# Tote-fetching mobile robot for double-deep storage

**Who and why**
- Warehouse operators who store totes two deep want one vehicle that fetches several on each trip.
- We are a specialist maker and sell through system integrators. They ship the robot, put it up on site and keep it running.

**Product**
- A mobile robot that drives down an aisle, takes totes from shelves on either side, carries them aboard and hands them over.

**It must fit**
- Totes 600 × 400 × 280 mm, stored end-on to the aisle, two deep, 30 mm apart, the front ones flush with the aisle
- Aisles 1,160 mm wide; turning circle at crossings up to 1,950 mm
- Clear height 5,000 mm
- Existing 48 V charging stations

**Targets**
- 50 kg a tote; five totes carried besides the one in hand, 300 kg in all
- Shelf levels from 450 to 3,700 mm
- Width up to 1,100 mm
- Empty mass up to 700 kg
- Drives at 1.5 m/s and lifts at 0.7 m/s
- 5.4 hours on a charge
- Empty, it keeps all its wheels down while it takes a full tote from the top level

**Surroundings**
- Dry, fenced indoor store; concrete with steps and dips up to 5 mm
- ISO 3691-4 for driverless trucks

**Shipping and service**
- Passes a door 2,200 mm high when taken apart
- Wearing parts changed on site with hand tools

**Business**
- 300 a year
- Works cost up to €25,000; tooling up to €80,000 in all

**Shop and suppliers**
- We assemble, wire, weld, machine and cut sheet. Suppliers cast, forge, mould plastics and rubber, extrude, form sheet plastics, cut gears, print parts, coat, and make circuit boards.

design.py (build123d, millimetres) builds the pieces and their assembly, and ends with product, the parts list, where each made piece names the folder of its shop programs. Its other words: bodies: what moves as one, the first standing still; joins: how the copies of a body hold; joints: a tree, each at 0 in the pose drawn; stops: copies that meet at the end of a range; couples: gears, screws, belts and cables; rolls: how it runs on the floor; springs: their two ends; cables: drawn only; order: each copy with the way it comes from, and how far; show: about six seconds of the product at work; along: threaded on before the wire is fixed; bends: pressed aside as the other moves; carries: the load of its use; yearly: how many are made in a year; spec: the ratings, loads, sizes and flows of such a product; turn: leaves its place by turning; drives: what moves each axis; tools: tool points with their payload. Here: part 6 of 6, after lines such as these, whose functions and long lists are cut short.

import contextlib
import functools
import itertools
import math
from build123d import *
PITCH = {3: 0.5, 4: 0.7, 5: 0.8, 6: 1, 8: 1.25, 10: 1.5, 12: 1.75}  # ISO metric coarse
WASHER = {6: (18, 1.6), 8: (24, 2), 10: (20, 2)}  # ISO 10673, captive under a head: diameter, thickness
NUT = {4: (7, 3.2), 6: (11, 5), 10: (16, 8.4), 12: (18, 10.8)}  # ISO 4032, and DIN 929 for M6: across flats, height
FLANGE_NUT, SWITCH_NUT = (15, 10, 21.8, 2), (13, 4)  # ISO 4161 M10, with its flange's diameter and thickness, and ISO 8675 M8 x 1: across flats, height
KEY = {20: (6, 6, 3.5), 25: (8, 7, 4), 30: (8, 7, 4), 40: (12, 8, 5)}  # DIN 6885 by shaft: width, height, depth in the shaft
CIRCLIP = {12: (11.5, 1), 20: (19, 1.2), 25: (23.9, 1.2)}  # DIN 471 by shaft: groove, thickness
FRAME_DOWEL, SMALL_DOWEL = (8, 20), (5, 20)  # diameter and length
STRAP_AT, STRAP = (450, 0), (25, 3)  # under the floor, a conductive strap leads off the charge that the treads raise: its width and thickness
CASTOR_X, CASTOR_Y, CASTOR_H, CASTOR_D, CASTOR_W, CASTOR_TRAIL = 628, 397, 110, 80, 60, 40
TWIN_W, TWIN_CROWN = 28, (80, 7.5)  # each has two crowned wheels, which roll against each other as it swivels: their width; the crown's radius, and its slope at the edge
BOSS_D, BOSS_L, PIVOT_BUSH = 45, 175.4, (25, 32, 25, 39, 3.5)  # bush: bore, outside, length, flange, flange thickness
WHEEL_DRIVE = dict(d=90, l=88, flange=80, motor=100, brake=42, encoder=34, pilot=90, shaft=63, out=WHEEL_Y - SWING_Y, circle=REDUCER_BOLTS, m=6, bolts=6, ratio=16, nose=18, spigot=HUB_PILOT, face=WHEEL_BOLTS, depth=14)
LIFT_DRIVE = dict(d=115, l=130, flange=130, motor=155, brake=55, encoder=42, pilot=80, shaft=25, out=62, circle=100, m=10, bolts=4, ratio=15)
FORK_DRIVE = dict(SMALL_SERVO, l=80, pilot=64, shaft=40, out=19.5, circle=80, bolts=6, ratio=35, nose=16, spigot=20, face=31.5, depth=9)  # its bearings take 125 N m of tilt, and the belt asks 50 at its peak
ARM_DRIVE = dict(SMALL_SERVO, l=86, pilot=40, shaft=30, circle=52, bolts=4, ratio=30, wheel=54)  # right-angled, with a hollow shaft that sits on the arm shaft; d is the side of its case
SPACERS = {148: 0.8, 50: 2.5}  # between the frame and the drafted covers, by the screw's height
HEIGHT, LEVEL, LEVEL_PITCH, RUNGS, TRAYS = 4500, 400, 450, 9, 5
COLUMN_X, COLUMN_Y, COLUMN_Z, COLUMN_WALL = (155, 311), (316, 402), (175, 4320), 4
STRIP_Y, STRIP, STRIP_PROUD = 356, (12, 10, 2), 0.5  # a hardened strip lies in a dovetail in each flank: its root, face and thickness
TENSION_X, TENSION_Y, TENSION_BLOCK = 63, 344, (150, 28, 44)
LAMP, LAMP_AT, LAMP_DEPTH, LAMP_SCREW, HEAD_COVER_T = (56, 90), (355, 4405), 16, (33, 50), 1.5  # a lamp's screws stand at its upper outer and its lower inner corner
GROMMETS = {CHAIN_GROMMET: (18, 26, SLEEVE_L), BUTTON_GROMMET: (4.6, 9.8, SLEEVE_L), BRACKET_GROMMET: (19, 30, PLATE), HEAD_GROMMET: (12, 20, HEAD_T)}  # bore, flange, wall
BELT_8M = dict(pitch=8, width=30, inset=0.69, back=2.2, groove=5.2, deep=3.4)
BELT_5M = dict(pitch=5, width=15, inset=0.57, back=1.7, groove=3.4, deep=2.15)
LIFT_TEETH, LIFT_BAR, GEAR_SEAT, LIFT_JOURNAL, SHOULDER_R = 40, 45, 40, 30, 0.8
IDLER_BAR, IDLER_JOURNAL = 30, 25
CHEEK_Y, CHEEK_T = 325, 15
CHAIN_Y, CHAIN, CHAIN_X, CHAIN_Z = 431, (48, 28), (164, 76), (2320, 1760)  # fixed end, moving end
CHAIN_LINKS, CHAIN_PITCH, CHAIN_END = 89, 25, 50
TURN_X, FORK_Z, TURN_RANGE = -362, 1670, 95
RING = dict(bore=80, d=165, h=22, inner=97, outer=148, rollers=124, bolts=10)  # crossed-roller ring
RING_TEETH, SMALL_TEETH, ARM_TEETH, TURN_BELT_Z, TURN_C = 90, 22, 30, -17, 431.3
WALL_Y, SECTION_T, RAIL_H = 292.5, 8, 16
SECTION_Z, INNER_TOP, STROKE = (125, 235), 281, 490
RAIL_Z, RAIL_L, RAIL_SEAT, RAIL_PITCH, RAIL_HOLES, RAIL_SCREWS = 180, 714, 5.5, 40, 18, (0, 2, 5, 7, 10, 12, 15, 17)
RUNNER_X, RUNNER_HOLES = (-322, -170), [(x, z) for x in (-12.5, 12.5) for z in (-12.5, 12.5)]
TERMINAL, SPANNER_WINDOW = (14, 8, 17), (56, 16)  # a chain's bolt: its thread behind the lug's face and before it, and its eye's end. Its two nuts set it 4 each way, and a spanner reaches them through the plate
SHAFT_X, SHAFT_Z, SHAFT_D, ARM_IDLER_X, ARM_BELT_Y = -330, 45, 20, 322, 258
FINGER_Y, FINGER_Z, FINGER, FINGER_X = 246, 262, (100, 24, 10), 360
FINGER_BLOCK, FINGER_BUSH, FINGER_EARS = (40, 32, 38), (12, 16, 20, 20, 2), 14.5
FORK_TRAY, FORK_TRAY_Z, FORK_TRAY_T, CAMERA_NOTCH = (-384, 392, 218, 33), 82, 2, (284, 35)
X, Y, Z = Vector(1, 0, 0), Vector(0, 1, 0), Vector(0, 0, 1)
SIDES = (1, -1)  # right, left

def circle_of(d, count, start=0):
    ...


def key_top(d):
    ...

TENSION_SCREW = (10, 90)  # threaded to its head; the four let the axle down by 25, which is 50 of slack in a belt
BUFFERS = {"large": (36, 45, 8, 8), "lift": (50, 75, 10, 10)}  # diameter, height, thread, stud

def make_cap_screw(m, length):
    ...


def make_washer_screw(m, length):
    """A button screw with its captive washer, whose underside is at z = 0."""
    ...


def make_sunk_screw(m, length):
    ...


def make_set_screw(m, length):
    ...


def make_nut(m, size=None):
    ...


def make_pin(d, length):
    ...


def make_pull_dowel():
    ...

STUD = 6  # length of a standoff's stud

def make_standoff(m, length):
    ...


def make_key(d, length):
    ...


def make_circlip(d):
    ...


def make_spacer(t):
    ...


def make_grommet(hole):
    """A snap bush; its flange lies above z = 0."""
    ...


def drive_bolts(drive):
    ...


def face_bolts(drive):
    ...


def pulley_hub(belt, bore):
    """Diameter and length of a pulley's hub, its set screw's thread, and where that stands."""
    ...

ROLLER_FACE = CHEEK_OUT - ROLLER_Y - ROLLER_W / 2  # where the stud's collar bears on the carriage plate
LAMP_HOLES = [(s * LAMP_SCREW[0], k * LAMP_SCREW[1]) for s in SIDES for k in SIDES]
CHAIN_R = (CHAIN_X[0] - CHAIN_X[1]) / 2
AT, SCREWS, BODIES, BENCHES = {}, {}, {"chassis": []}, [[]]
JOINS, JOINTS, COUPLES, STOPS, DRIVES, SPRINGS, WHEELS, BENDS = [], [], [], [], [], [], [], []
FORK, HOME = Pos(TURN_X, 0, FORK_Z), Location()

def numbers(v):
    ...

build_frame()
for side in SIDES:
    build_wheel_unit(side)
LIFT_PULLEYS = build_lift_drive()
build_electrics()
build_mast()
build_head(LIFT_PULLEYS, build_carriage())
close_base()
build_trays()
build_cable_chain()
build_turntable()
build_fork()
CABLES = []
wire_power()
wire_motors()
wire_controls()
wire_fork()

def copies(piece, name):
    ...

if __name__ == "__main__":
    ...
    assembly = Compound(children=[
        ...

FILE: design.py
        *copies(make_cap_screw(6, 25), "Cap screw M6x25"),  # Cap screw M6x25
        *copies(make_cap_screw(6, 35), "Cap screw M6x35"),  # Cap screw M6x35
        *copies(make_cap_screw(8, 12), "Cap screw M8x12"),  # Cap screw M8x12
        *copies(make_cap_screw(8, 25), "Cap screw M8x25"),  # Cap screw M8x25
        *copies(make_cap_screw(8, 50), "Cap screw M8x50"),  # Cap screw M8x50
        *copies(make_cap_screw(10, 20), "Cap screw M10x20"),  # Cap screw M10x20
        *copies(make_cap_screw(10, 25), "Cap screw M10x25"),  # Cap screw M10x25
        *copies(make_cap_screw(10, 40), "Cap screw M10x40"),  # Cap screw M10x40
        *copies(make_cap_screw(10, 90), "Cap screw M10x90"),  # Cap screw M10x90
        *copies(make_cap_screw(*TENSION_SCREW), "Tension screw"),  # Tension screw
        *copies(make_circlip(12), "Circlip 12"),  # Circlip 12
        *copies(make_circlip(20), "Circlip 20"),  # Circlip 20
        *copies(make_circlip(25), "Circlip 25"),  # Circlip 25
        *copies(make_pin(3, 24), "Dowel 3x24"),  # Dowel 3x24
        *copies(make_pin(4, 30), "Dowel 4x30"),  # Dowel 4x30
        *copies(make_pin(*SMALL_DOWEL), "Dowel 5x20"),  # Dowel 5x20
        *copies(make_pin(*FRAME_DOWEL), "Dowel 8x20"),  # Dowel 8x20
        *copies(make_pull_dowel(), "Dowel 8x50"),  # Dowel 8x50
        *copies(make_grommet(8), "Grommet 8"),  # Grommet 8
        *copies(make_grommet(16), "Grommet 16"),  # Grommet 16
        *copies(make_grommet(22), "Grommet 22"),  # Grommet 22
        *copies(make_grommet(25), "Grommet 25"),  # Grommet 25
        *copies(make_key(20, 25), "Key 6x6x25"),  # Key 6x6x25
        *copies(make_key(25, 32), "Key 8x7x32"),  # Key 8x7x32
        *copies(make_key(30, 40), "Key 8x7x40"),  # Key 8x7x40
        *copies(make_key(40, 36), "Key 12x8x36"),  # Key 12x8x36
        *copies(make_nut(4), "Nut M4"),  # Nut M4
        *copies(make_nut(10), "Nut M10"),  # Nut M10
        *copies(make_nut(12), "Nut M12"),  # Nut M12
        *copies(make_nut(10, FLANGE_NUT), "Flange nut M10"),  # Flange nut M10
        *copies(make_nut(8, SWITCH_NUT), "Lock nut M8"),  # Lock nut M8
        *copies(make_set_screw(4, 5), "Set screw M4x5"),  # Set screw M4x5
        *copies(make_set_screw(6, 6), "Set screw M6x6"),  # Set screw M6x6
        *copies(make_set_screw(6, 10), "Set screw M6x10"),  # Set screw M6x10
        *copies(make_spacer(0.8), "Spacer 5x0.8"),  # Spacer 5x0.8
        *copies(make_spacer(2.5), "Spacer 5x2.5"),  # Spacer 5x2.5
        *copies(make_standoff(3, 8), "Standoff M3x8"),  # Standoff M3x8
        *copies(make_standoff(4, 12), "Standoff M4x12"),  # Standoff M4x12
        *copies(make_standoff(4, 16), "Standoff M4x16"),  # Standoff M4x16
        *copies(make_standoff(4, 36), "Standoff M4x36"),  # Standoff M4x36
        *copies(make_standoff(4, 40), "Standoff M4x40"),  # Standoff M4x40
        *copies(make_standoff(5, 12), "Standoff M5x12"),  # Standoff M5x12
        *copies(make_sunk_screw(3, 12), "Sunk screw M3x12"),  # Sunk screw M3x12
        *copies(make_sunk_screw(4, 16), "Sunk screw M4x16"),  # Sunk screw M4x16
        *copies(make_sunk_screw(5, 12), "Sunk screw M5x12"),  # Sunk screw M5x12
        *copies(make_sunk_screw(5, 16), "Sunk screw M5x16"),  # Sunk screw M5x16
        *copies(make_sunk_screw(8, 20), "Sunk screw M8x20"),  # Sunk screw M8x20
        *copies(make_sunk_screw(8, 35), "Sunk screw M8x35"),  # Sunk screw M8x35
        *copies(make_washer_screw(6, 20), "Washer screw M6x20"),  # Washer screw M6x20
        *copies(make_washer_screw(6, 40), "Washer screw M6x40"),  # Washer screw M6x40
        *copies(make_washer_screw(8, 16), "Washer screw M8x16"),  # Washer screw M8x16
        *copies(make_washer_screw(8, 50), "Washer screw M8x50"),  # Washer screw M8x50
        *copies(make_washer_screw(10, 35), "Washer screw M10x35"),  # Washer screw M10x35
        *copies(make_nut(6), "Weld nut M6"),  # Weld nut M6
    ])

# ================================================================ product
BLUE, WHITE, BLACK, PALE = "#0a50d8 paint", "#f4f4f4 paint", "black paint", "#d8d8d8 paint"
STEEL, C45, PLATE_AL, PROFILE_AL = "mild steel S235", "steel C45", "aluminium 6061-T6", "aluminium 6063-T6"


def hands(*names):
    return [f"{hand} {name}" for name in names for hand in ("Right", "Left")]


MADE = [
    (STEEL, BLACK, ["Floor plate", "Cross web", "Mast web", "Mast rib", "Front spine", "Rear spine", "Side plate", "Bridge lug", "Castor gusset", "Castor plate", "Swing arm", "Pivot boss", "Spring seat",
                    "Bracket table", "Bracket rib", "Bracket arm", "Bracket foot", "Turn stop", "Chain guide", "Chain bracket", "Belt guard"]),
    (STEEL, "zinc steel", ["Scanner stand", "Pin keeper", "Spring bridge", "Lift motor bracket", "Camera bracket", *hands("mast shoe"), "Arm motor bracket", "Finger", "Chain anchor", "Gear guard", "Stop post",
                           "Limit switch plate", "Carriage shim", "Turn motor plate", "Slip ring stay"]),
    (STEEL, PALE, ["Head beam", *hands("head plate"), "Deck plate"]),
    (STEEL, "#b4b4b4 paint", ["Foot cover", "Tray", "Tray guide", *hands("tray arm")]),
    (STEEL, BLUE, ["Bumper carrier", *hands("side cover")]),
    (STEEL, WHITE, ["Head cover", "Chain cap"]),
    (C45, "blackened steel", ["Pivot pin", "Lift shaft", "Idler axle", "Arm shaft", "Idler pin", "Finger shaft"]),
    ("alloy steel 42CrMo4", "blackened steel", ["Lift gear", "Lift pinion"]),
    (PLATE_AL, "aluminium", ["Bearing block", "Tension block", "Electronics plate", "Carriage plate", "Ring pulley", "Fork hub", "Fork base", "Bearing housing", "Arm belt jaw", "Clamp plate"]),
    (PLATE_AL, "grey paint", ["Wheel hub"]),  # the tread's bonding primer
    (PLATE_AL, "#202020 anodised aluminium", [*hands("fork wall", "outer section", "middle section", "inner section"), "Outer tie", "Middle tie", "Push bar", "Push post", "Head post", "Finger block", "Switch plate"]),
    (PROFILE_AL, "aluminium", [*hands("column"), "Rung", "Carriage beam", "Lift belt clamp"]),
    ("aluminium 5052-H32", WHITE, hands("fork cover")),
    ("stainless steel 304", "stainless steel", ["Fork tray", "Tray bearer"]),
    ("ABS", "#0a50d8 plastic", ["Nose cover", "Rear cover"]),
    ("ABS", "#f4f4f4 plastic", ["Fork hood"]),
    ("acetal (POM)", "black plastic", ["Chain track"]),
    ("PA12", "#e8e8e8 plastic", ["Button housing"]),
    ("TPU", "#c0281e plastic", ["Wheel tread"]),
    ("spring steel", "blackened steel", ["Wheel spring"]),
    ("FR4", "green", ["Base board", "Fork board"]),
]
PIECES = {name: {"folder": name.lower().replace(" ", "_"), "material": material, "finish": finish} for material, finish, names in MADE for name in names}
# Every screw and nut goes in with medium threadlocker, which is no join here
PIECES.update({name: {"bought": f"{standard} M{m}x{length}"} for name, (standard, m, length) in SCREWS.items() if standard})
PIECES.update({f"Nut M{m}": {"bought": f"ISO4032 M{m}"} for m in (4, 10, 12)})
PIECES.update({f"Dowel {size}": {"bought": f"ISO2338 {size}"} for size in ("8x20", "5x20", "4x30", "3x24")})
PIECES.update({f"Bearing 6005 {ring} ring": {"bought": "BEARING 6005"} for ring in ("inner", "outer")})


def thread(m, start, end, male=False, pitch=None):
    return {"male": male, "d": m, "pitch": pitch or PITCH[m], "from": numbers(start), "to": numbers(end)}


def tapped_down(m, points, z, depth):
    return [thread(m, (x, y, z), (x, y, z - depth)) for x, y in points]


PIECES["Tension block"]["threads"] = [thread(10, (s * TENSION_X, -TENSION_BLOCK[2] / 2, 0), (s * TENSION_X, TENSION_BLOCK[2] / 2, 0)) for s in SIDES] + [thread(6, (0, -TENSION_BLOCK[2] / 2, 0), (0, -IDLER_BAR / 2, 0))]
PIECES["Idler pin"]["threads"] = [thread(10, (0, 0, -20), (0, 0, -4), True)]


def buy(description, material, finish, parts, **more):
    """A bought unit. Each of its parts has its grams, or its grams and what is its own."""
    for name, part in parts.items():
        grams, own = part if isinstance(part, tuple) else (part, {})
        PIECES[name] = {"bought": description, "material": material, "finish": finish, "grams": grams, **more, **own}


def buy_servo(kind, drive, rating, brake, grams):
    parts = dict(zip((f"{kind} {part}" for part in ("reducer", "output", "stator", "rotor", "encoder", "brake")), grams))
    depth = 2 * drive["m"] + 2
    reducer, bolts = "flange-output planetary" if "face" in drive else "planetary", tapped_down(drive["m"], drive_bolts(drive), 0, depth)
    if drive is ARM_DRIVE:
        reducer, bolts = "hollow-shaft hypoid", [thread(drive["m"], (drive["d"] / 2, u, v), (drive["d"] / 2 - depth, u, v)) for u, v in drive_bolts(drive)]
    buy(f"servo motor 48 V {rating} with {drive['ratio']}:1 {reducer} reducer, 24 V brake of {brake} N m and absolute encoder", "steel", "dark grey paint", parts)
    PIECES[f"{kind} reducer"].update(finish="aluminium", threads=bolts)
    PIECES[f"{kind} output"].update(finish="steel")
    if "face" in drive:
        PIECES[f"{kind} output"]["threads"] = tapped_down(drive["m"], face_bolts(drive), drive["out"], drive["depth"])


buy_servo("Wheel", WHEEL_DRIVE, "750 W", 2.5, (2900, 1100, 2000, 600, 300, 700))
buy_servo("Lift", LIFT_DRIVE, "2000 W", 12, (6500, 1300, 6100, 2200, 500, 1600))
buy_servo("Fork", FORK_DRIVE, "400 W", 1.3, (1200, 400, 900, 250, 150, 350))
buy_servo("Arm", ARM_DRIVE, "400 W", 1.3, (1000, 330, 900, 250, 150, 350))
RED, DARK, GREY = "#c0281e plastic", "black plastic", "grey plastic"
buy(f"heavy-duty twin-wheel swivel castor, top plate 135 x 110, holes 105 x 80, trail {CASTOR_TRAIL}, two crowned wheels {CASTOR_D} x {TWIN_W} of cast polyurethane on steel cores, 400 kg at 6 km/h", "steel", "zinc steel",
    {"Castor top": 1250, "Castor fork": 750, "Castor wheel": (420, {"material": "polyurethane", "finish": RED})})
buy("deep-groove ball bearing 6206-2RS, 30 x 62 x 16, 20 kN", "steel", "steel", {"Bearing 6206 inner ring": 65, "Bearing 6206 outer ring": 135})
buy("self-aligning ball bearing 2204-2RS, 20 x 47 x 18, 12.7 kN", "steel", "steel", {"Bearing 2204 inner ring": 45, "Bearing 2204 outer ring": 95})
buy("crowned steel cam follower 62 x 15 on an M12 stud with an eccentric collar, sealed, 8 kN", "steel", "steel",
    {"Guide roller stud": (70, {"threads": [thread(12, (0, 0, ROLLER_FACE - CHEEK_T + 2), (0, 0, ROLLER_FACE - CHEEK_T - 14), True)]}), "Guide roller": 290})
buy(f"hardened spring steel track strip {STRIP[0]} x {STRIP[2]} with bevelled edges, {COLUMN_Z[1] - COLUMN_Z[0]} long", "spring steel", "steel", {"Track strip": 715})
buy("dowel 8 x 50 with an M5 pulling thread, ISO 8735", "steel", "steel", {"Dowel 8x50": 18})
buy("track roller 8 x 30 x 10, acetal tyre", "steel", "steel", {"Side roller bearing": 6, "Side roller": (22, {"finish": "white plastic"})})
buy("crossed-roller ring 80 x 165 x 22, bolted, sealed", "steel", "steel",
    {"Slewing outer ring": 1450, "Slewing inner ring": (1150, {"threads": tapped_down(5, circle_of(RING["inner"], RING["bolts"]), RING["h"], RING["h"])})})
buy(f"profile rail miniature 15, {RAIL_L} long, with two long carriages, 6.37 kN each", "steel", "steel", {"Rail": 757, "Rail runner": (92, {"threads": tapped_down(3, RUNNER_HOLES, RAIL_H, 5)})})
buy("idler pulley 30 teeth 5M-15 with its bearing, bore 12", "aluminium", "aluminium", {"Arm idler": 95, "Arm idler bearing": (18, {"material": "steel"})})
buy("idler pulley 40 teeth 8M-30, bored for two 6005", "aluminium", "aluminium", {"Lift idler": 590})
buy("idler sprocket 12 teeth for chain 04C, with an oiled bronze bush, bore 4", "steel", "steel", {"Sprocket": 12})
buy("tensioning bolt M4 with a flat eye for chain 04C", "steel", "zinc steel", {"Chain bolt": 3}, threads=[thread(4, (0, 0, TERMINAL[1]), (0, 0, -TERMINAL[0]), True)])
buy("geared servo 24 V 1.5 N m with position sensor", "aluminium", DARK, {"Finger servo": 110, "Finger servo shaft": (12, {"finish": "steel"})})
for name, belt, teeth, bore, grams in (("Lift pulley", BELT_8M, LIFT_TEETH, LIFT_JOURNAL, 2100), ("Arm pulley", BELT_5M, ARM_TEETH, SHAFT_D, 90)):
    hub, _, m, z = pulley_hub(belt, bore)
    metal = "steel" if belt is BELT_8M else "aluminium"
    buy(f"timing pulley {teeth} teeth {belt['pitch']}M-{belt['width']}, bore {bore} with keyway", metal, metal, {name: grams}, threads=[thread(m, (key_top(bore) + 0.3, 0, z), (hub / 2, 0, z))])
buy("timing pulley 22 teeth 8M-20, bored 20 and drilled for a reducer's flange with six M5 on 31.5", "steel", "steel", {"Motor pulley": 330})
# The lift and arm belts are open lengths, whose ends are held in clamps or a jaw; they are drawn closed
for name, description, grams in (("Lift belt", "8M-30, steel cord, open length 8910", 1850), ("Turn belt", "8M-20, high torque, aramid cord, 1328 long", 150), ("Arm belt", "5M-15, steel cord, open length 1455", 85)):
    buy(f"timing belt {description}", "rubber", "black rubber", {name: grams}, flexible=True)
for name, size, grams in (("Pivot bush", PIVOT_BUSH, 70), ("Finger bush", FINGER_BUSH, 14)):
    buy(f"sintered bronze flanged bush {size[0]} x {size[1]} x {size[2]}", "sintered bronze", "bronze", {name: grams})
for size, stuff, grams in (("large", "rubber", 62), ("lift", "hard rubber", 210)):
    d, height, m, stud = BUFFERS[size]
    buy(f"{stuff} buffer {d} x {height} with an M{m} stud", "rubber", "black rubber", {f"{size.title()} buffer": grams}, threads=[thread(m, (0, 0, 0), (0, 0, -stud), True)])
buy("socket head cap screw M10 x 90, threaded to the head, class 8.8", "steel", "zinc steel", {"Tension screw": 58}, threads=[thread(TENSION_SCREW[0], (0, 0, 0), (0, 0, -TENSION_SCREW[1]), True)])
buy("hexagon flange nut M10, ISO 4161, class 8", "steel", "zinc steel", {"Flange nut M10": 11}, threads=tapped_down(10, [(0, 0)], FLANGE_NUT[1], FLANGE_NUT[1]))
buy("thin hexagon nut M8 x 1, ISO 8675", "steel", "zinc steel", {"Lock nut M8": 3}, threads=[thread(8, (0, 0, SWITCH_NUT[1]), (0, 0, 0), pitch=1)])
buy("hexagon weld nut M6, DIN 929", "steel", "#b4b4b4 paint", {"Weld nut M6": 2.3}, threads=tapped_down(6, [(0, 0)], NUT[6][1], NUT[6][1]))
for name, (standard, m, length) in SCREWS.items():
    if not standard:
        buy(f"button screw M{m} x {length} with a captive washer {WASHER[m][0]}, class 10.9", "steel", "zinc steel", {name: round(m * m * (length + 2 * m) * 0.0058, 1)},
            threads=[thread(m, (0, 0, 0), (0, 0, WASHER[m][1] - length), True)])
for t in SPACERS.values():
    buy(f"self-adhesive spacer washer 5.5 x 10 x {t}", "PA6", "white plastic", {f"Spacer 5x{t}": round(t * 0.06, 2)})
for hole, (_, _, wall) in GROMMETS.items():
    buy(f"cable sleeve grommet for a {hole} hole, {wall} long", "rubber", "black rubber", {f"Grommet {hole}": round(hole * wall * 0.007, 1)})
for d, length in ((20, 25), (25, 32), (30, 40), (40, 36)):
    width, height, _ = KEY[d]
    buy(f"round-ended key {width} x {height} x {length}, DIN 6885", "steel", "steel", {f"Key {width}x{height}x{length}": round(width * height * length * 0.0075)})
for d, (_, t) in CIRCLIP.items():
    buy(f"retaining ring for a {d} shaft, DIN 471", "spring steel", "blackened steel", {f"Circlip {d}": round(d * d * t * 0.0026, 2)}, flexible=True)
for m, length in ((3, 8), (4, 12), (4, 16), (4, 36), (4, 40), (5, 12)):
    buy(f"hexagon standoff M{m} x {length}, male and female", "brass", "brass", {f"Standoff M{m}x{length}": round(m * m * length / 55, 1)},
        threads=[thread(m, (0, 0, 0), (0, 0, -STUD), True), *tapped_down(m, [(0, 0)], length, min(length - 1.5, 2 * m + 1))])
buy("mushroom emergency stop 22 mm, low contact block, 2 NC, 24 V", "PA6", DARK,
    {"Stop button body": (14, {"threads": [thread(22, (0, 0, -13), (0, 0, -0.5), True, 1.5)]}), "Stop button head": (14, {"finish": RED}), "Stop button contacts": (28, {"finish": GREY})})
buy("fixing ring M22 x 1.5", "PA6", GREY, {"Panel nut": 4}, threads=[thread(22, (0, 0, -10), (0, 0, -4), False, 1.5)])
buy("emergency stop legend disc 60", "PVC", "#f0b000 plastic", {"Stop legend": 3})
buy("operator panel 24 V 2 W with display and three buttons, CAN", "PC", DARK, {"Control panel": 110}, threads=[thread(22, (0, 0, -12), (0, 0, 0), True, 1.5)])
buy("rotary on and off switch 60 V 2 A, surface mounted", "PA6", GREY, {"Main switch": 60})
buy("battery breaker and isolator 80 V 125 A, slow, two poles, with a rotary handle for a padlock", "PA6", DARK,
    {"Breaker": (320, {"threads": [thread(22, (0, 0, 0), (0, 0, 11), True, 1.5)]}), "Breaker handle": (25, {"threads": [thread(22, (0, 0, 0), (0, 0, 10.5), False, 1.5)]})})
buy("safety limit switch 24 V with a sprung plunger of 12 N and a ball-bearing roller, two contacts that open as it comes out", "zinc", "grey paint",
    {"Belt switch": 85, "Belt switch plunger": (15, {"material": "steel", "finish": "steel"})})
buy("slip ring 54 with two rings for 48 V 30 A and ten for 24 V 2 A, CAN and torque off", "aluminium", "aluminium", {"Slip ring": 300, "Slip ring shaft": (180, {"finish": DARK})})
buy("inductive proximity switch M8, 4 mm on all metals, 24 V", "stainless steel", "steel", {"Proximity switch": 12}, threads=[thread(8, (0, 0, -30), (0, 0, 0), True, 1)])
for name, description, material, finish, grams in (
        ("Battery", "lithium iron phosphate pack 48 V 50 Ah with its protection board, thermistor, CAN and 200 A fuse", "steel", "dark grey paint", 27000),
        ("Charging port", "charging contact block 48 V 40 A with its blocking switch", "PA6", DARK, 900),
        ("Servo driver", "servo driver 48 V, 60 A, 120 A peak, with safe torque off, brake output and CAN", "aluminium", "dark grey paint", 750),
        ("Fork driver", "servo driver 48 V, 12 A, 36 A peak, with safe torque off, brake output, home input and CAN", "aluminium", "dark grey paint", 300),
        ("Main computer", "fanless industrial computer 24 V 25 W with inertial sensor and 5 GHz radio", "aluminium", "dark grey paint", 1100),
        ("Safety controller", "safety controller 24 V 6 W, two channels, with speed monitoring, and eight switched outputs of 2 A on a 24 V terminal of their own for 8 A", "PC", "#f0b000 plastic", 350),
        ("Converter", "converter 48 V to 24 V, 12 A, with two outputs fused at 8 A, and remote on and off", "aluminium", "aluminium", 550),
        ("Contactor", "contactor 80 V 150 A, 24 V coil, with a mirror contact", "PA6", DARK, 450),
        ("Precharge unit", "precharge resistor 47 ohm 50 W with its relay, 24 V coil", "aluminium", "aluminium", 80),
        ("Fuse block", "fuse block 58 V with five bolted fuses, 125, 40, 40, 25 and 10 A", "PA6", DARK, 220),
        ("Cable reel", "spring cable reel with slip rings, 1.6 m of twin lead, 24 V 2 A", "PA6", DARK, 420),
        ("Braking resistor", "braking resistor 3 ohm 200 W in an aluminium case", "aluminium", "aluminium", 150),
        ("Sounder", "warning sounder 24 V 1 W, 70 to 95 dB(A), CAN", "ABS", DARK, 45),
        ("Laser scanner", "obstacle laser scanner 24 V 4 W, 270 degrees, with two field outputs", "PC", DARK, 150),
        ("Floor camera", "code-reading camera 24 V 5 W with a ring light", "aluminium", DARK, 260),
        ("Fork camera", "code-reading camera 24 V 5 W with two lamps", "aluminium", DARK, 210),
        ("Tote sensor", "diffuse photoelectric sensor 24 V", "ABS", DARK, 25),
        ("Safety edge", "pressure-sensitive safety edge 29 x 28, 24 V, adhesive backed", "rubber", "black rubber", 900),
        ("Light strip", "silicone light strip 24 V 2 W, adhesive backed", "silicone", "#dce8ff plastic", 16),
        ("Warning lamp", "warning lamp 24 V 1 W with four M4 inserts", "PC", "#ece4e0 plastic", 70)):
    buy(description, material, finish, {name: grams})
PIECES["Warning lamp"]["threads"] = tapped_down(4, LAMP_HOLES, -HEAD_COVER_T, 9)
buy(f"cable chain {CHAIN[0]} x {CHAIN[1]}, radius {CHAIN_R:g}, {CHAIN_LINKS} links of {CHAIN_PITCH}", "PA6", DARK, {"Chain end": 36, "Chain bend": 95})
buy(f"earthing strap {STRAP[0]} x {STRAP[1]} of conductive rubber on a copper braid, with a steel eyelet for M6", "rubber", "black rubber", {"Earthing strap": 14}, flexible=True)
buy("Euro tote 600 x 400 x 280", "PP", "#8c8c8c plastic", {"Tote": 2500}, prop=True)

product = {
    "name": "Double-deep tote-handling warehouse robot",
    "yearly": 300,
    "pieces": PIECES,
    "bodies": BODIES,
    "joins": JOINS,
    "joints": JOINTS,
    "stops": STOPS,
    "couples": COUPLES,  # the lift's gears and the turn belt are guarded; the lift and arm belts run open in their channels, as the robot works in a fenced store
    "springs": SPRINGS,
    "bends": BENDS,
    "drives": DRIVES,
    "tools": [{"on": "Fork tray-1", "at": numbers(FORK.position + Z * FORK_TRAY_Z), "payload_kg": 50},
              # The fingers draw the tote over shelf and tray, with 220 N, and carry none of its weight.
              {"on": "Finger-1", "at": numbers(FORK.position + (FINGER_X, FINGER_Y, FINGER_Z)), "payload_kg": 0}],
    "rolls": {"along": [-1, 0, 0], "wheels": WHEELS},

    "carries": [{"on": [f"Tray-{k + 1}"], "newtons": 490} for k in range(TRAYS)] + [{"on": ["Fork tray-1"], "newtons": 490}],
    #   48 V, 125 A: battery (35 mm2) - breaker, which is turned off and locked from outside - two contactors in series, the second bridged by the precharge unit - fuse block. The charging port joins behind the breaker.
    #   From the fuse block: the lift's driver (125 A), each wheel's driver (40 A), and through the cable chain and the slip ring the two fork drivers (25 A, 2.5 mm2).
    #   24 V, 12 A, of which 6.5 are drawn: breaker - fuse block (10 A) - converter, with two outputs. The main switch turns the converter off, and with it the contactors.
    #   First output, 2.5 A: base board (fuse 4 A) - computer and floor camera (1.3 A), the safety controller's logic and both scanners (0.6 A), panel, sounder, lights, lamps and home switch (0.6 A).
    #   Second output, 4 A: a lead of its own (1.5 mm2) - the safety controller's switched outputs - the contactors' coils (0.6 A), the precharge relay's coil, all five brakes (2.2 A),
    #   and, with CAN through the cable chain and the slip ring, the fork board (1.2 A).
    #   5 V, 0.2 A: a regulator on each board, for its controller and its CAN transceiver.
    # Left and right wheel: one servo driver each, with a cable for the motor and its brake (18 A, 54 A peak) and one for the encoder.
    # Lift: the third servo driver, with three cores for the motor (49 A, 110 A peak), a cable for its encoder and its brake, and the braking resistor.
    # Arms and turn: one fork driver each, with a cable for the motor and its brake (6 A, 12 A peak) and one for the encoder; the turn's home switch goes to its driver.
    # Fork board: both finger servos, through the cable reel; both arm switches, the tote sensor and the fork camera. Computer: the floor camera, and the battery's management board by CAN.
    # Four stop buttons, two safety edges, two laser scanners, two slack-belt switches, four limit switches and the contactors' mirror contacts go to the safety controller.
    # It takes the torque off all five drivers by leads of their own, cuts the brakes' and the fingers' 24 V and opens both contactors. Past a slow-down switch it lets the lift run at 100 mm/s only.
    # To start, it closes the first contactor and the precharge relay; once the drivers report 46 V it closes the second contactor, and opens the relay.
    "cables": CABLES,
    "order": BENCHES[0],
    "show": [
        {"move": {"roll": 600, "lift": 900}, "seconds": 1.2},
        {"move": {"turn": -90}, "seconds": 0.8},
        {"move": {"arms": STROKE}, "seconds": 1},
        {"move": {"right finger": 90, "left finger": 90}, "seconds": 0.4},
        {"move": {"arms": 0}, "seconds": 1},
        {"move": {"turn": 0, "right finger": 0, "left finger": 0}, "seconds": 0.8},
        {"move": {"lift": LEVEL - FORK_Z - FORK_TRAY_Z, "roll": 0}, "seconds": 1.6},
    ],
    "spec": {"size": [1750, 1000, HEIGHT], "grams": 535000, "volts": 48, "watts": 440, "run_hours": 5.4},
}
